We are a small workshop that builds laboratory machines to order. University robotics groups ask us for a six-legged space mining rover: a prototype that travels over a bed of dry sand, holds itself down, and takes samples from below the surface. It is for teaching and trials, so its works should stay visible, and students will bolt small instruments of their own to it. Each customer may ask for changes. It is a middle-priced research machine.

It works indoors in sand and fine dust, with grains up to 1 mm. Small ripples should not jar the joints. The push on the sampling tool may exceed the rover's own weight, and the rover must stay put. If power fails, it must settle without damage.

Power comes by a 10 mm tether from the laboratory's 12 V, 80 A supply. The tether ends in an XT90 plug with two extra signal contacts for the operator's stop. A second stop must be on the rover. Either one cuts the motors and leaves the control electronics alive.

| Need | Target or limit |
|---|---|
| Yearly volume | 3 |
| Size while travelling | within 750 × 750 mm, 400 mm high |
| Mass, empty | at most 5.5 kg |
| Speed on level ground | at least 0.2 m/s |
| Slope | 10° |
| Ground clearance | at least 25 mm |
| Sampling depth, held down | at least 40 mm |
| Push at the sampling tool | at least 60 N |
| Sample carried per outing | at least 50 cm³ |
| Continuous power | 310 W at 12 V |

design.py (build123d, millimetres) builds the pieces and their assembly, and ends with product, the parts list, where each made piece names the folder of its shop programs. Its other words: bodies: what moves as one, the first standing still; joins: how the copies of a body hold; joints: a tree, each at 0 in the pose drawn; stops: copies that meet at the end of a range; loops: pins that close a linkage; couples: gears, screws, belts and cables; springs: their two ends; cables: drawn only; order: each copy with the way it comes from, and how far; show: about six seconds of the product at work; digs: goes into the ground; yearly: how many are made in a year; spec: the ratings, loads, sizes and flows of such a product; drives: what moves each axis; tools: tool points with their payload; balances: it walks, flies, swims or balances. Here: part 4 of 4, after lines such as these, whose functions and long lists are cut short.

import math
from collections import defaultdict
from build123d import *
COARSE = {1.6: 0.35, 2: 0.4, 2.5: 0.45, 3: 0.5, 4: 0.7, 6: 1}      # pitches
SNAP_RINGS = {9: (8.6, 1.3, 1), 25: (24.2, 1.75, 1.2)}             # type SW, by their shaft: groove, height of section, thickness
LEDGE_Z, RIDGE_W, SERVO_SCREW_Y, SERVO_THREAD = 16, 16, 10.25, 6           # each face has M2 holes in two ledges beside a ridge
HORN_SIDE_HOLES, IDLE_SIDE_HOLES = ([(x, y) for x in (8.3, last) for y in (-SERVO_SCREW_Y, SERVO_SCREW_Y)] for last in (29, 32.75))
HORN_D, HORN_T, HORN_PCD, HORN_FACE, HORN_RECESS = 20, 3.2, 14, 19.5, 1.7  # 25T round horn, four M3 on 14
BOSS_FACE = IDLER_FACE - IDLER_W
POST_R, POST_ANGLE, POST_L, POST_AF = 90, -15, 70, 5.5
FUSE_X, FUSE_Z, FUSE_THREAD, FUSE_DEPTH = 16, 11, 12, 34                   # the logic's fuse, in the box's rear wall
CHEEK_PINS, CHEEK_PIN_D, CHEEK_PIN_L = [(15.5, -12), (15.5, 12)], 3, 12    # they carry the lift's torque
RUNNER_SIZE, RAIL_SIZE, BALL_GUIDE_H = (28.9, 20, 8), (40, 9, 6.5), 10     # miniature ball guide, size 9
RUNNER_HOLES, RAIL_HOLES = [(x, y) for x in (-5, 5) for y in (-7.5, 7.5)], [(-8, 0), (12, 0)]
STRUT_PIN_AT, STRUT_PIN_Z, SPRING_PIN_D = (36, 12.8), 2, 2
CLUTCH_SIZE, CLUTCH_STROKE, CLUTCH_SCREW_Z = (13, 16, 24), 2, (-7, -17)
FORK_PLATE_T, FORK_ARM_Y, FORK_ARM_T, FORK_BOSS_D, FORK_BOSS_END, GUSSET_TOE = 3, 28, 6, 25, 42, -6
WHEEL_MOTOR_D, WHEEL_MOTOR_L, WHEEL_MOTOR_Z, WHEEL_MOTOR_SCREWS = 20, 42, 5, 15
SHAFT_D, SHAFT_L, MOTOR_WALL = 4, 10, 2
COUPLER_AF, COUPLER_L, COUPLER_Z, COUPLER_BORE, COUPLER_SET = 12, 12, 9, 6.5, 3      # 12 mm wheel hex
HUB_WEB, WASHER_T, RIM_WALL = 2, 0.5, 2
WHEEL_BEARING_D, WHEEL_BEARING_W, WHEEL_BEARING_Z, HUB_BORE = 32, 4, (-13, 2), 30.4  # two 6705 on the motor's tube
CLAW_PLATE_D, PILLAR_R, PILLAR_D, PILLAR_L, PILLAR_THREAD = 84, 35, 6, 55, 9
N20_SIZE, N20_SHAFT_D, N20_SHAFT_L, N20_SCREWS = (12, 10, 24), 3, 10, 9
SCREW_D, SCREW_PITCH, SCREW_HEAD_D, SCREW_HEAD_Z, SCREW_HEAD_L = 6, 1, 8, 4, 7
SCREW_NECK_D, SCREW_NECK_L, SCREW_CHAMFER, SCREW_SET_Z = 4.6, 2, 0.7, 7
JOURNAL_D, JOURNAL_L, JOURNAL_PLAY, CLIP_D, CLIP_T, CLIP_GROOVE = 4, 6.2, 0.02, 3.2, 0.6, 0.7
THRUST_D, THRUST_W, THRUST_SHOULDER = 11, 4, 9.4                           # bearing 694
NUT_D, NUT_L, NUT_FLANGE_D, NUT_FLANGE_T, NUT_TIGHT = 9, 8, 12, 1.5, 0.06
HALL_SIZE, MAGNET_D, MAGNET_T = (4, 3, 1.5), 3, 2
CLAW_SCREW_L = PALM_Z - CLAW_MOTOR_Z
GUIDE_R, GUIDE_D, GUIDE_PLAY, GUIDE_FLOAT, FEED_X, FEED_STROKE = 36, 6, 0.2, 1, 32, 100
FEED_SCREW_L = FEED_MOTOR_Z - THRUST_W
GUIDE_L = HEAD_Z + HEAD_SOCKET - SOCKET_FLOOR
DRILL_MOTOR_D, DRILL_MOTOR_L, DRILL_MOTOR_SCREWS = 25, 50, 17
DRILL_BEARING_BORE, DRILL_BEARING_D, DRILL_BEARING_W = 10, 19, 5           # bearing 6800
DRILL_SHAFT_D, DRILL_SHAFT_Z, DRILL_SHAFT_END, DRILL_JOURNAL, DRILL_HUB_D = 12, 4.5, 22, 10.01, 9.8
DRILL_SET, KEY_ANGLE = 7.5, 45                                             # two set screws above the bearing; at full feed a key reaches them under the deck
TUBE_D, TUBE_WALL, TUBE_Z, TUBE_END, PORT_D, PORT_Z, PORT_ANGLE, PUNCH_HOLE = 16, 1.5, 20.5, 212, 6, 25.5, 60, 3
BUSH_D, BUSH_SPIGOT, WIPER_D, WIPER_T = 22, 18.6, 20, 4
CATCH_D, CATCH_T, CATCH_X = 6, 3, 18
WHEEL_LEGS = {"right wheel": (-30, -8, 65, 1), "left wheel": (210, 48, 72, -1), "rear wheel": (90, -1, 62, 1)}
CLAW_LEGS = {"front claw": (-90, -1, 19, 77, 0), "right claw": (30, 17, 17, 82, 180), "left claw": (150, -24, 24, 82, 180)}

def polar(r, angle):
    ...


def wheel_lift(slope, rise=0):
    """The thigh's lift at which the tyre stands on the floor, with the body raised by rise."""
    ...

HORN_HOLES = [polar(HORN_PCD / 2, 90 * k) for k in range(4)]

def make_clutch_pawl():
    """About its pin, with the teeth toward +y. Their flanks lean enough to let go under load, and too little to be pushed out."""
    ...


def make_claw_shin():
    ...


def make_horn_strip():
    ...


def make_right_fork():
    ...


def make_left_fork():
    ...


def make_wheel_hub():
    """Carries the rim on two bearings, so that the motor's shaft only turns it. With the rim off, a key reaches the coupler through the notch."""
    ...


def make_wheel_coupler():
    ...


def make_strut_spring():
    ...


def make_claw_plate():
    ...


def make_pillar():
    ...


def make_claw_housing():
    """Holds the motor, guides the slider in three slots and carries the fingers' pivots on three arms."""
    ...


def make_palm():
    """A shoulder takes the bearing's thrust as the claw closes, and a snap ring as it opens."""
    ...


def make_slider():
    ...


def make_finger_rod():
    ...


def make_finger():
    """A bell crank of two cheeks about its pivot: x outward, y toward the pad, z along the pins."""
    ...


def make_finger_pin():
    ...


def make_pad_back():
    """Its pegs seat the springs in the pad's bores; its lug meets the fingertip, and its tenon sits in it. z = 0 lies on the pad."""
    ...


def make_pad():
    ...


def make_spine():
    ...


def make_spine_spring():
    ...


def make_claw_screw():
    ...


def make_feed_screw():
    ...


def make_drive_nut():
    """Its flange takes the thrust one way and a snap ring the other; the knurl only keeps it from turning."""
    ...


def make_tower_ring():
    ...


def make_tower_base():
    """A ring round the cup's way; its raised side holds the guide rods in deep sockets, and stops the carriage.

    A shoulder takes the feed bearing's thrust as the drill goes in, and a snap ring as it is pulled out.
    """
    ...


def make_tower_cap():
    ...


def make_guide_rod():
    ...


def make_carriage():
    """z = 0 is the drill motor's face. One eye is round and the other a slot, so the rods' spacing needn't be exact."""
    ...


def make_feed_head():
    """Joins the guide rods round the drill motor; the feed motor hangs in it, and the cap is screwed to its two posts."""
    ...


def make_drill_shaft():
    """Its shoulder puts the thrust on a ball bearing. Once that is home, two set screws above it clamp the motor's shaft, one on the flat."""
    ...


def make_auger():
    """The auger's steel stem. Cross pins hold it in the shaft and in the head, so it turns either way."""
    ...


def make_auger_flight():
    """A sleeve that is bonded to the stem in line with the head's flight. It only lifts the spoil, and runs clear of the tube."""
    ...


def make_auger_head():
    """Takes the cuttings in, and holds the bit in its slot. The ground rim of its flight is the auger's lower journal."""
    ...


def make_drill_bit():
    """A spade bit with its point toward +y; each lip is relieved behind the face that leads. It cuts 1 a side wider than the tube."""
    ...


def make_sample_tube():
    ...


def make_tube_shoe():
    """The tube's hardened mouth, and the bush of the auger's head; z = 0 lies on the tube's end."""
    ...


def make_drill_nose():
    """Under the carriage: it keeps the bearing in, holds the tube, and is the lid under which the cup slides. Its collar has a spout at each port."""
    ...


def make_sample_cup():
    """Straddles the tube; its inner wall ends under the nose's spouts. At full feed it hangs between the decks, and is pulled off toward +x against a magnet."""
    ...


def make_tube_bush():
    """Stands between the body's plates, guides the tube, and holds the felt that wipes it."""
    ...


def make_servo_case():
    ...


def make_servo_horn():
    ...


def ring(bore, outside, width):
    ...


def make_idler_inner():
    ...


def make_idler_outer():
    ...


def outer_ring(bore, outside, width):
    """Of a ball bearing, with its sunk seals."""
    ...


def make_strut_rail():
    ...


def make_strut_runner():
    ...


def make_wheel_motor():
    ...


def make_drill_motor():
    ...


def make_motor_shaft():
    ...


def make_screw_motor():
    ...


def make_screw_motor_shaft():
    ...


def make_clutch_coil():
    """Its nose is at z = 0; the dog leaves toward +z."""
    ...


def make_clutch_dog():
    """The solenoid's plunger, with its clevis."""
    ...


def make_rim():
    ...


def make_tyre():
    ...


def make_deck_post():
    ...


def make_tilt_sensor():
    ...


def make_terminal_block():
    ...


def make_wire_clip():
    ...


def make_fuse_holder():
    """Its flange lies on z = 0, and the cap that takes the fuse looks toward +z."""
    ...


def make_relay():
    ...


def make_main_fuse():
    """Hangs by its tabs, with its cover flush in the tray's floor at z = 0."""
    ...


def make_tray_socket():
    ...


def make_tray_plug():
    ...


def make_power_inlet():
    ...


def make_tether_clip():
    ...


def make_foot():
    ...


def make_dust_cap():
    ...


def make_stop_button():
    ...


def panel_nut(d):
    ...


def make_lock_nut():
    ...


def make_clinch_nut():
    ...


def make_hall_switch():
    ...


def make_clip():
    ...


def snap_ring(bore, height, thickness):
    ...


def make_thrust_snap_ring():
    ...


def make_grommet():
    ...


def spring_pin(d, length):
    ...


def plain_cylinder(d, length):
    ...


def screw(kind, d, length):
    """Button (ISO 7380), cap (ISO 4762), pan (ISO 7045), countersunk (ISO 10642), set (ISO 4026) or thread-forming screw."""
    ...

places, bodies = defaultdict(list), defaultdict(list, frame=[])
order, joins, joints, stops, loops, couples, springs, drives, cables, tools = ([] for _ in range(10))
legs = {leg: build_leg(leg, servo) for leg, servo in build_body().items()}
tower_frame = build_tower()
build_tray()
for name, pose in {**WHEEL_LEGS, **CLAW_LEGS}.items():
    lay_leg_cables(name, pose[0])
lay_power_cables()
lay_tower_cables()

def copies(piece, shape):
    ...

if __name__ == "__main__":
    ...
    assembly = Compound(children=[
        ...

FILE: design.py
        *copies("Claw shin", make_claw_shin()),  # Claw shin
        *copies("Horn strip", make_horn_strip()),  # Horn strip
        *copies("Right fork", make_right_fork()),  # Right fork
        *copies("Left fork", make_left_fork()),  # Left fork
        *copies("Strut spring", make_strut_spring()),  # Strut spring
        *copies("Clutch pawl", make_clutch_pawl()),  # Clutch pawl
        *copies("Wheel hub", make_wheel_hub()),  # Wheel hub
        *copies("Wheel coupler", make_wheel_coupler()),  # Wheel coupler
        *copies("Claw plate", make_claw_plate()),  # Claw plate
        *copies("Pillar", make_pillar()),  # Pillar
        *copies("Claw housing", make_claw_housing()),  # Claw housing
        *copies("Palm", make_palm()),  # Palm
        *copies("Slider", make_slider()),  # Slider
        *copies("Claw screw", make_claw_screw()),  # Claw screw
        *copies("Drive nut", make_drive_nut()),  # Drive nut
        *copies("Finger rod", make_finger_rod()),  # Finger rod
        *copies("Finger", make_finger()),  # Finger
        *copies("Finger pin", make_finger_pin()),  # Finger pin
        *copies("Pad back", make_pad_back()),  # Pad back
        *copies("Pad", make_pad()),  # Pad
        *copies("Spine", make_spine()),  # Spine
        *copies("Spine spring", make_spine_spring()),  # Spine spring
        *copies("Tower base", make_tower_base()),  # Tower base
        *copies("Guide rod", make_guide_rod()),  # Guide rod
        *copies("Carriage", make_carriage()),  # Carriage
        *copies("Feed head", make_feed_head()),  # Feed head
        *copies("Feed screw", make_feed_screw()),  # Feed screw
        *copies("Drill shaft", make_drill_shaft()),  # Drill shaft
        *copies("Auger", make_auger()),  # Auger
        *copies("Auger flight", make_auger_flight()),  # Auger flight
        *copies("Auger head", make_auger_head()),  # Auger head
        *copies("Drill bit", make_drill_bit()),  # Drill bit
        *copies("Drill nose", make_drill_nose()),  # Drill nose
        *copies("Sample tube", make_sample_tube()),  # Sample tube
        *copies("Tube shoe", make_tube_shoe()),  # Tube shoe
        *copies("Sample cup", make_sample_cup()),  # Sample cup
        *copies("Tube bush", make_tube_bush()),  # Tube bush
        *copies("Tower cap", make_tower_cap()),  # Tower cap
        *copies("Teal ring", make_tower_ring()),  # Teal ring
        *copies("Yellow ring", make_tower_ring()),  # Yellow ring
        *copies("Blue ring", make_tower_ring()),  # Blue ring
        *copies("Navy ring", make_tower_ring()),  # Navy ring
        *copies("Green ring", make_tower_ring()),  # Green ring
        *copies("Red ring", make_tower_ring()),  # Red ring
        *copies("Purple ring", make_tower_ring()),  # Purple ring
        *copies("Servo", make_servo_case()),  # Servo
        *copies("Servo horn", make_servo_horn()),  # Servo horn
        *copies("Lift servo", make_servo_case()),  # Lift servo
        *copies("Lift servo horn", make_servo_horn()),  # Lift servo horn
        *copies("Idler outer ring", make_idler_outer()),  # Idler outer ring
        *copies("Idler inner ring", make_idler_inner()),  # Idler inner ring
        *copies("Thrust outer ring", outer_ring(6.4, THRUST_D, THRUST_W)),  # Thrust outer ring
        *copies("Thrust inner ring", ring(JOURNAL_D, 6.4, THRUST_W)),  # Thrust inner ring
        *copies("Wheel outer ring", outer_ring(27.2, WHEEL_BEARING_D, WHEEL_BEARING_W)),  # Wheel outer ring
        *copies("Wheel inner ring", ring(FORK_BOSS_D, 27.2, WHEEL_BEARING_W)),  # Wheel inner ring
        *copies("Drill outer ring", outer_ring(12.9, DRILL_BEARING_D, DRILL_BEARING_W)),  # Drill outer ring
        *copies("Drill inner ring", ring(DRILL_BEARING_BORE, 12.9, DRILL_BEARING_W)),  # Drill inner ring
        *copies("Strut runner", make_strut_runner()),  # Strut runner
        *copies("Strut rail", make_strut_rail()),  # Strut rail
        *copies("Wheel motor", make_wheel_motor()),  # Wheel motor
        *copies("Wheel motor shaft", make_motor_shaft()),  # Wheel motor shaft
        *copies("Drill motor", make_drill_motor()),  # Drill motor
        *copies("Drill motor shaft", make_motor_shaft()),  # Drill motor shaft
        *copies("Screw motor", make_screw_motor()),  # Screw motor
        *copies("Screw motor shaft", make_screw_motor_shaft()),  # Screw motor shaft
        *copies("Claw motor", make_screw_motor()),  # Claw motor
        *copies("Claw motor shaft", make_screw_motor_shaft()),  # Claw motor shaft
        *copies("Clutch coil", make_clutch_coil()),  # Clutch coil
        *copies("Clutch dog", make_clutch_dog()),  # Clutch dog
        *copies("Rim", make_rim()),  # Rim
        *copies("Tyre", make_tyre()),  # Tyre
        *copies("Deck post", make_deck_post()),  # Deck post
        *copies("Tilt sensor", make_tilt_sensor()),  # Tilt sensor
        *copies("Terminal block", make_terminal_block()),  # Terminal block
        *copies("Wire clip", make_wire_clip()),  # Wire clip
        *copies("Relay", make_relay()),  # Relay
        *copies("Main fuse", make_main_fuse()),  # Main fuse
        *copies("Fuse holder", make_fuse_holder()),  # Fuse holder
        *copies("Fuse holder nut", panel_nut(FUSE_THREAD)),  # Fuse holder nut
        *copies("Power inlet", make_power_inlet()),  # Power inlet
        *copies("Tray socket", make_tray_socket()),  # Tray socket
        *copies("Tray plug", make_tray_plug()),  # Tray plug
        *copies("Tether clip", make_tether_clip()),  # Tether clip
        *copies("Stop button", make_stop_button()),  # Stop button
        *copies("Stop button nut", panel_nut(16)),  # Stop button nut
        *copies("End switch", make_hall_switch()),  # End switch
        *copies("Magnet", plain_cylinder(MAGNET_D, MAGNET_T)),  # Magnet
        *copies("Cup magnet", plain_cylinder(CATCH_D, CATCH_T)),  # Cup magnet
        *copies("Strut pin", spring_pin(SPRING_PIN_D, 14)),  # Strut pin
        *copies("Cheek pin", spring_pin(CHEEK_PIN_D, CHEEK_PIN_L)),  # Cheek pin
        *copies("Cross pin 2x6", spring_pin(SPRING_PIN_D, 6)),  # Cross pin 2x6
        *copies("Cross pin 2x8", spring_pin(SPRING_PIN_D, 8)),  # Cross pin 2x8
        *copies("Cross pin 2x12", spring_pin(SPRING_PIN_D, 12)),  # Cross pin 2x12
        *copies("Tube wiper", ring(TUBE_D, WIPER_D, WIPER_T)),  # Tube wiper
        *copies("Dust cap", make_dust_cap()),  # Dust cap
        *copies("Foot", make_foot()),  # Foot
        *copies("Loom grommet", make_grommet()),  # Loom grommet
        *copies("Clip", make_clip()),  # Clip
        *copies("Snap ring 9", snap_ring(*SNAP_RINGS[NUT_D])),  # Snap ring 9
        *copies("Snap ring 11", make_thrust_snap_ring()),  # Snap ring 11
        *copies("Snap ring 25", snap_ring(*SNAP_RINGS[FORK_BOSS_D])),  # Snap ring 25
        *copies("Clinch nut", make_clinch_nut()),  # Clinch nut

        *copies("Lock nut M3", make_lock_nut()),  # Lock nut M3
        *copies("Washer M3", ring(3.2, 7, WASHER_T)),  # Washer M3
        *copies("Wave washer M4", ring(4.3, 9, WASHER_T)),  # Wave washer M4
        *copies("Screw M2.5x5", screw("button", 2.5, 5)),  # Screw M2.5x5
        *copies("Screw M3x5", screw("button", 3, 5)),  # Screw M3x5
        *copies("Screw M3x6", screw("button", 3, 6)),  # Screw M3x6
        *copies("Screw M3x8", screw("button", 3, 8)),  # Screw M3x8
        *copies("Screw M3x10", screw("button", 3, 10)),  # Screw M3x10
        *copies("Screw M3x14", screw("button", 3, 14)),  # Screw M3x14
        *copies("Screw M3x45", screw("cap", 3, 45)),  # Screw M3x45
        *copies("Screw M4x8", screw("button", 4, 8)),  # Screw M4x8
        *copies("Screw M1.6x4", screw("pan", 1.6, 4)),  # Screw M1.6x4
        *copies("Screw M2x8", screw("pan", 2, 8)),  # Screw M2x8
        *copies("Countersunk screw M2x4", screw("sunk", 2, 4)),  # Countersunk screw M2x4
        *copies("Countersunk screw M2x8", screw("sunk", 2, 8)),  # Countersunk screw M2x8
        *copies("Countersunk screw M3x8", screw("sunk", 3, 8)),  # Countersunk screw M3x8
        *copies("Countersunk screw M4x10", screw("sunk", 4, 10)),  # Countersunk screw M4x10
        *copies("Set screw M2x3", screw("set", 2, 3)),  # Set screw M2x3
        *copies("Set screw M3x3", screw("set", 3, 3)),  # Set screw M3x3
        *copies("Rim screw", screw("tapping", 2.2, 9.5)),  # Rim screw
        *copies("Tapping screw 2.2x9.5", screw("tapping", 2.2, 9.5)),  # Tapping screw 2.2x9.5
        *copies("Tapping screw 2.9x9.5", screw("tapping", 2.9, 9.5)),  # Tapping screw 2.9x9.5
    ])

ALU, WHITE, BLACK, YELLOW, BLACK_ANODISED = "aluminium 5052-H32", "white plastic", "#19191b plastic", "#d9a733 plastic", "#1b1b1d anodised aluminium"
RING_FINISHES = {"Teal": "#2d6c7c", "Yellow": "#cdbd72", "Blue": "#30598a", "Navy": "#1f2c58", "Green": "#93b070", "Red": "#c2443c", "Purple": "#473a6c"}
SERVO = "serial bus servo STS3215, 12 V 2.9 N m, 345:1 metal gears, 12-bit magnetic encoder, horn and rear pivot"
LIFT_SERVO = "serial bus servo STS3250, 12 V 4.9 N m, coreless motor, aluminium case, 345:1 steel gears, 12-bit magnetic encoder, horn and rear pivot"
IDLER = "flanged ball bearing F683ZZ 3 x 7 x 3"
THRUST_BEARING, WHEEL_BEARING = "sealed ball bearing 694-2RS 4 x 11 x 4", "sealed ball bearing 6705-2RS 25 x 32 x 4"
DRILL_BEARING = "sealed ball bearing 6800-2RS 10 x 19 x 5"
BALL_GUIDE = "miniature linear ball guide, size 9, stainless, with end and side seals, rail 40 long tapped M4 from below"
WHEEL_MOTOR = "gear motor 20 mm 12 V 4 W, 195:1, 60 rpm, with Hall encoder"
DRILL_MOTOR = "gear motor 25 mm 12 V 40 W, fast winding with carbon brushes, 20:1, 1200 rpm unloaded"
SCREW_MOTOR, CLAW_MOTOR = "gear motor N20 12 V 2 W, 150:1, 220 rpm", "gear motor N20 12 V 2 W, 298:1, 110 rpm"
CLUTCH = "latching solenoid 12 V, 1 A in pulses, 2 mm stroke, with release spring and clevis"
STOP = "latching emergency stop button 16 mm, 24 V 3 A, normally closed"


def made(folder, material, finish, **more):
    return {"folder": folder, "material": material, "finish": finish, **more}


def bought(name, finish=None, grams=None, material="plastic", **more):
    return {"bought": name, **({"finish": finish, "grams": grams, "material": material} if finish else {}), **more}


def stainless(name):
    return {"bought": name, "finish": "stainless steel"}


def tapped(d, start, end, pitch=None):
    return {"male": False, "d": d, "pitch": pitch or COARSE[d], "from": list(start), "to": list(end)}


def threaded(d, start, end, pitch=None):
    return {**tapped(d, start, end, pitch), "male": True}


def face_threads(d, depth, at):
    return [tapped(d, (side * at[0], side * at[1], 0), (side * at[0], side * at[1], -depth)) for side in (1, -1)]


def end_threads(length):
    return [tapped(3, (0, 0, 0), (0, 0, PILLAR_THREAD)), tapped(3, (0, 0, length), (0, 0, length - PILLAR_THREAD))]


def lead_threads(length):
    return [threaded(SCREW_D, (0, 0, SCREW_HEAD_Z + SCREW_HEAD_L + SCREW_NECK_L), (0, 0, length)),
            tapped(2, (SCREW_HEAD_D / 2, 0, SCREW_SET_Z), (N20_SHAFT_D / 2, 0, SCREW_SET_Z))]


def each(names, what, value):
    return {f"{name} {what}".strip(): value for name in names}


def servo_threads():
    return [tapped(3, (0, 0, -BOSS_FACE), (0, 0, 7 - BOSS_FACE)),
            *(tapped(2, (x, y, side * LEDGE_Z), (x, y, side * (LEDGE_Z - SERVO_THREAD))) for side, spots in ((1, HORN_SIDE_HOLES), (-1, IDLE_SIDE_HOLES)) for x, y in spots)]


def horn_threads():
    return [tapped(3, (0, 0, HORN_FACE - HORN_RECESS), (0, 0, HORN_FACE - HORN_RECESS - SERVO_THREAD)),
            *(tapped(3, (x, y, HORN_FACE), (x, y, HORN_FACE - HORN_T)) for x, y in HORN_HOLES)]


def wheels_at(slope, rise=0):
    """Lifts and knees that give every wheel's shin this slope, with its tyre on the floor."""
    return {f"{leg} {name}": round(wheel_lift(slope, rise) - wheel_lift(posed) + more, 1) for leg, (_, _, posed, _) in WHEEL_LEGS.items()
            for name, more in (("lift", 0), ("knee", slope - posed))}


def wheels_ahead():
    """Swings that set the three wheels parallel."""
    return {f"{leg} swing": (180 - corner) % 180 - 90 - swung for leg, (corner, swung, _, _) in WHEEL_LEGS.items()}


def claws_at(swing, lift, knee, grip):
    """The claws' angles from the straight, level leg, and their grip."""
    return {f"{leg} {name}": value for leg, (_, swung, slope, lifted, _) in CLAW_LEGS.items()
            for name, value in (("swing", swing - swung), ("lift", lift - lifted), ("knee", knee - lifted - slope), ("grip", grip))}


product = {
    "name": "Six-legged space mining rover",
    "yearly": 3,
    "pieces": {
        "Bottom plate": made("bottom_plate", ALU, BLACK_ANODISED),
        "Top plate": made("top_plate", ALU, "#505155 anodised aluminium"),
        "Side panel": made("side_panel", "PETG", WHITE),
        "Power panel": made("power_panel", "PETG", WHITE),
        "Servo mount": made("servo_mount", "PETG", BLACK),
        "Belly box": made("belly_box", "PA12", BLACK),
        "Clear deck": made("clear_deck", "acrylic", "clear"),
        "Controller board": made("controller_board", "FR4", BLACK),
        "Hip core": made("hip_core", "PA12", WHITE),
        "Hip lug": made("hip_lug", ALU, BLACK_ANODISED),
        "Horn cheek": made("horn_cheek", ALU, BLACK_ANODISED),
        "Idle cheek": made("idle_cheek", ALU, BLACK_ANODISED),
        "Thigh horn half": made("thigh_horn_half", "PA12", WHITE),
        "Thigh idle half": made("thigh_idle_half", "PA12", WHITE),
        "Wheel shin": made("wheel_shin", "PA12", WHITE),
        "Claw shin": made("claw_shin", "PA12", WHITE),
        "Horn strip": made("horn_strip", ALU, BLACK_ANODISED),
        "Right fork": made("right_fork", "PA12", BLACK),
        "Left fork": made("left_fork", "PA12", BLACK),
        "Strut spring": made("strut_spring", "spring steel", "steel"),
        "Clutch pawl": made("clutch_pawl", "stainless steel 304", "stainless steel"),
        "Wheel hub": made("wheel_hub", "PA12", BLACK),
        "Wheel coupler": made("wheel_coupler", "brass C360", "brass", threads=[tapped(4, (0, 0, COUPLER_L), (0, 0, COUPLER_BORE)), tapped(3, (0, COUPLER_AF / 2, COUPLER_SET), (0, SHAFT_D / 2, COUPLER_SET))]),
        "Claw plate": made("claw_plate", ALU, BLACK_ANODISED),
        "Pillar": made("pillar", "aluminium 6061-T6", "aluminium", threads=end_threads(PILLAR_L)),
        "Claw housing": made("claw_housing", "PA12", BLACK),
        "Palm": made("palm", "PA12", BLACK),
        "Slider": made("slider", "PA12", BLACK),
        "Claw screw": made("claw_screw", "stainless steel 303", "stainless steel", threads=lead_threads(CLAW_SCREW_L)),
        "Drive nut": made("drive_nut", "brass C360", "brass", threads=[tapped(SCREW_D, (0, 0, 0), (0, 0, -NUT_L))]),
        "Finger rod": made("finger_rod", "PA12", BLACK),
        "Finger": made("finger", "PA12", BLACK),
        "Finger pin": made("finger_pin", "stainless steel 303", "stainless steel"),
        "Pad back": made("pad_back", "PA12", WHITE),
        "Pad": made("pad", "PA12", "#f1efe0 plastic"),
        "Spine": made("spine", "tool steel O1", "blackened steel"),
        "Spine spring": made("spine_spring", "spring steel", "steel"),
        "Tower base": made("tower_base", "PA12", "#2c5238 plastic"),
        "Guide rod": made("guide_rod", "hardened shaft steel", "steel", threads=end_threads(GUIDE_L)),
        "Carriage": made("carriage", "PA12", WHITE),
        "Feed head": made("feed_head", "PA12", BLACK),
        "Feed screw": made("feed_screw", "stainless steel 303", "stainless steel", threads=lead_threads(FEED_SCREW_L)),
        "Drill shaft": made("drill_shaft", "stainless steel 303", "stainless steel", threads=[tapped(3, (*polar(DRILL_HUB_D / 2, angle), DRILL_SET), (*polar(SHAFT_D / 2, angle), DRILL_SET)) for angle in (0, 90)]),
        "Auger": made("auger", "stainless steel 303", "stainless steel"),
        "Auger flight": made("auger_flight", "PA12", BLACK),
        "Auger head": made("auger_head", "tool steel O1", "blackened steel"),
        "Drill bit": made("drill_bit", "tool steel O1", "blackened steel"),
        "Drill nose": made("drill_nose", "PA12", WHITE),
        "Sample tube": made("sample_tube", "aluminium 6061-T6", "#6b6c68 anodised aluminium"),
        "Tube shoe": made("tube_shoe", "tool steel O1", "blackened steel"),
        "Sample cup": made("sample_cup", "PA12", WHITE),
        "Tube bush": made("tube_bush", "PA12", BLACK),
        "Tower cap": made("tower_cap", "PA12", "#7d8792 plastic"),
        **{f"{name} ring": made("tower_ring", "PLA", f"{colour} plastic") for name, colour in RING_FINISHES.items()},
        "Servo": bought(SERVO, BLACK, 48, threads=servo_threads()),
        "Servo horn": bought(SERVO, BLACK_ANODISED, 7, "aluminium", threads=horn_threads()),
        "Lift servo": bought(LIFT_SERVO, BLACK, 67, threads=servo_threads()),
        "Lift servo horn": bought(LIFT_SERVO, BLACK_ANODISED, 7, "aluminium", threads=horn_threads()),
        "Idler outer ring": bought(IDLER, "steel", 0.35, "steel"),
        "Idler inner ring": bought(IDLER, "steel", 0.15, "steel"),
        "Thrust outer ring": bought(THRUST_BEARING, "steel", 1.2, "steel"),
        "Thrust inner ring": bought(THRUST_BEARING, "steel", 0.5, "steel"),
        "Wheel outer ring": bought(WHEEL_BEARING, "steel", 4.4, "steel"),
        "Wheel inner ring": bought(WHEEL_BEARING, "steel", 2.7, "steel"),
        "Drill outer ring": bought(DRILL_BEARING, "steel", 3.6, "steel"),
        "Drill inner ring": bought(DRILL_BEARING, "steel", 2, "steel"),
        "Strut runner": bought(BALL_GUIDE, "stainless steel", 16, "steel", threads=[tapped(3, (x, y, BALL_GUIDE_H), (x, y, BALL_GUIDE_H - 3)) for x, y in RUNNER_HOLES]),
        "Strut rail": bought(BALL_GUIDE, "stainless steel", 15, "steel", threads=[tapped(4, (x, y, 0), (x, y, RAIL_SIZE[2])) for x, y in RAIL_HOLES]),
        "Wheel motor": bought(WHEEL_MOTOR, "#2a2a2c paint", 46, "steel", threads=face_threads(2.5, 3.75, (0, WHEEL_MOTOR_SCREWS / 2))),
        "Wheel motor shaft": bought(WHEEL_MOTOR, "steel", 2, "steel"),
        "Drill motor": bought(DRILL_MOTOR, "steel", 86, "steel", threads=face_threads(3, 4.5, (0, DRILL_MOTOR_SCREWS / 2))),
        "Drill motor shaft": bought(DRILL_MOTOR, "steel", 2, "steel"),
        "Screw motor": bought(SCREW_MOTOR, "steel", 9, "steel", threads=face_threads(1.6, 2.5, (N20_SCREWS / 2, 0))),
        "Screw motor shaft": bought(SCREW_MOTOR, "steel", 1, "steel"),
        "Claw motor": bought(CLAW_MOTOR, "steel", 9, "steel", threads=face_threads(1.6, 2.5, (N20_SCREWS / 2, 0))),
        "Claw motor shaft": bought(CLAW_MOTOR, "steel", 1, "steel"),
        "Clutch coil": bought(CLUTCH, "blackened steel", 22, "steel", threads=[tapped(2, (CLUTCH_SIZE[0] / 2, 0, z), (CLUTCH_SIZE[0] / 2 - 2.5, 0, z)) for z in CLUTCH_SCREW_Z]),
        "Clutch dog": bought(CLUTCH, "steel", 3, "steel"),
        "Rim": bought("model-car rim 58 x 36, six spokes, 12 mm hex, three screw holes on a 46 circle", BLACK, 18, "PA6"),
        "Tyre": bought("model-car tyre 85 x 36 with foam insert", "black rubber", 45, "rubber"),
        "Deck post": bought("hexagon spacer M3 x 70, female both ends", "aluminium", 4.6, "aluminium", threads=end_threads(POST_L)),
        "Tilt sensor": bought("six-axis inertial sensor module in a case, I2C, 3.3 V", "#2458b8 plastic", 8),
        "Terminal block": bought("three-way terminal block 24 V 10 A, self-adhesive", WHITE, 5),
        "Wire clip": bought("self-adhesive nylon wire clip 8 x 8", WHITE, 0.4),
        "Relay": bought("power relay with fixing tab, coil 12 V 1.8 W, contact 70 A", BLACK, 38),
        "Main fuse": bought("bolt-down holder with cover and a 40 A MIDI fuse", BLACK, 30),
        "Fuse holder": bought("panel fuse holder for 6.3 x 32, with a 2 A fuse", BLACK, 9, threads=[threaded(FUSE_THREAD, (0, 0, 0), (0, 0, -10), 1)]),
        "Fuse holder nut": bought("panel nut M12 x 1", BLACK, 1, threads=[tapped(FUSE_THREAD, (0, 0, 0), (0, 0, 3), 1)]),
        "Power inlet": bought("XT90 (2+2) panel power inlet, 12 V 45 A, 90 A in peaks, keyed, with two signal pins", BLACK, 15),
        "Tray socket": bought("XT90 socket with fixing ears, 12 V 45 A, 90 A in peaks, keyed", YELLOW, 9),
        "Tray plug": bought("XT90 cable plug, 12 V 45 A, 90 A in peaks, keyed", YELLOW, 7),
        "Tether clip": bought("nylon P-clip for a 10 mm cable", BLACK, 1),
        "Stop button": bought(STOP, "red plastic", 14, threads=[threaded(16, (0, 0, 0), (0, 0, -12), 1)]),
        "Stop button nut": bought("panel nut M16 x 1", BLACK, 1, threads=[tapped(16, (0, 0, 0), (0, 0, 3), 1)]),
        "End switch": bought("Hall-effect end switch AH3144, 5 V, open collector", BLACK, 0.1),
        "Magnet": bought("MAGNET 3x2"),
        "Cup magnet": bought("MAGNET 6x3"),
        "Strut pin": bought("slotted spring pin ISO 8752, 2 x 14", "blackened steel", 0.2, "spring steel"),
        "Cheek pin": bought("slotted spring pin ISO 8752, 3 x 12", "steel", 0.4, "spring steel"),
        "Cross pin 2x6": bought("slotted spring pin ISO 8752, 2 x 6", "blackened steel", 0.1, "spring steel"),
        "Cross pin 2x8": bought("slotted spring pin ISO 8752, 2 x 8", "blackened steel", 0.13, "spring steel"),
        "Cross pin 2x12": bought("slotted spring pin ISO 8752, 2 x 12", "blackened steel", 0.2, "spring steel"),
        "Tube wiper": bought("felt sealing ring 16 x 20 x 4", "grey plastic", 0.2, "felt"),
        "Dust cap": bought("polyethylene snap-in plug for a 17.5 mm hole", BLACK, 0.3, "HDPE"),
        "Foot": bought("FOOT 12x6"),
        "Loom grommet": bought("rubber grommet for a 22 mm hole in 2 mm sheet", "black rubber", 0.8, "rubber"),
        "Clip": bought("DIN6799 3.2"),
        "Snap ring 9": bought("circlip SW 9, snap ring for a 9 mm shaft", "blackened steel", 0.3, "spring steel", flexible=True),
        "Snap ring 11": bought("circlip SB 11, snap ring for an 11 mm bore", "blackened steel", 0.3, "spring steel", flexible=True),
        "Snap ring 25": bought("circlip SW 25, snap ring for a 25 mm shaft", "blackened steel", 1.3, "spring steel", flexible=True),
        "Clinch nut": bought("CLINCH M3"),
        "Lock nut M3": bought("ISO10511 M3"),
        "Washer M3": bought("NYLON M3"),
        "Wave washer M4": bought("DIN137 M4"),
        "Screw M2.5x5": stainless("ISO7380 M2.5x5"),
        "Screw M3x5": stainless("ISO7380 M3x5"),
        "Screw M3x6": stainless("ISO7380 M3x6"),
        "Screw M3x8": stainless("ISO7380 M3x8"),
        "Screw M3x10": stainless("ISO7380 M3x10"),
        "Screw M3x14": stainless("ISO7380 M3x14"),
        "Screw M3x45": stainless("ISO4762 M3x45"),
        "Screw M4x8": stainless("ISO7380 M4x8"),
        "Screw M1.6x4": bought("ISO7045 M1.6x4"),
        "Screw M2x8": stainless("ISO7045 M2x8"),
        "Countersunk screw M2x4": stainless("ISO10642 M2x4"),
        "Countersunk screw M2x8": stainless("ISO10642 M2x8"),
        "Countersunk screw M3x8": stainless("ISO10642 M3x8"),
        "Countersunk screw M4x10": stainless("ISO10642 M4x10"),
        "Set screw M2x3": bought("ISO4026 M2x3"),
        "Set screw M3x3": bought("ISO4026 M3x3"),
        "Rim screw": {**bought("TAPPING 2.2x9.5"), "finish": "blackened steel"},
        "Tapping screw 2.2x9.5": stainless("TAPPING 2.2x9.5"),
        "Tapping screw 2.9x9.5": stainless("TAPPING 2.9x9.5"),
    },
    "bodies": dict(bodies), "joins": joins, "joints": joints, "stops": stops, "loops": loops, "couples": couples, "springs": springs,
    "drives": drives, "tools": tools, "cables": cables, "order": order,
    "balances": True,
    "digs": [f"{piece}-{k + 1}" for piece in ("Drill bit", "Auger", "Auger flight", "Auger head", "Cross pin 2x8", "Sample tube", "Tube shoe", "Spine") for k in range(len(places[piece]))],
    "spec": {"grams": 4200, "volts": 12, "watts": 310},
    "show": [
        {"move": {**wheels_ahead(), **wheels_at(72), **claws_at(0, 80, 96, 0)}, "seconds": 1},
        {"move": {"right wheel": 360, "left wheel": 360, "rear wheel": -360, **claws_at(0, 75, 100, 7)}, "seconds": 1.2},
        {"move": {"right wheel swing": 0, "left wheel swing": -40, **wheels_at(68, 10), **claws_at(0, 30, 120, 3.5)}, "seconds": 1.2},
        {"move": {**claws_at(0, 30, 120, -2.5), **each(WHEEL_LEGS, "clutch", CLUTCH_STROKE)}, "seconds": 0.8},
        {"move": {"drill": 1080, "feed": FEED_STROKE}, "seconds": 1.5, "steady": True},
        {"move": {"feed": 0}, "seconds": 0.8},
    ],
}
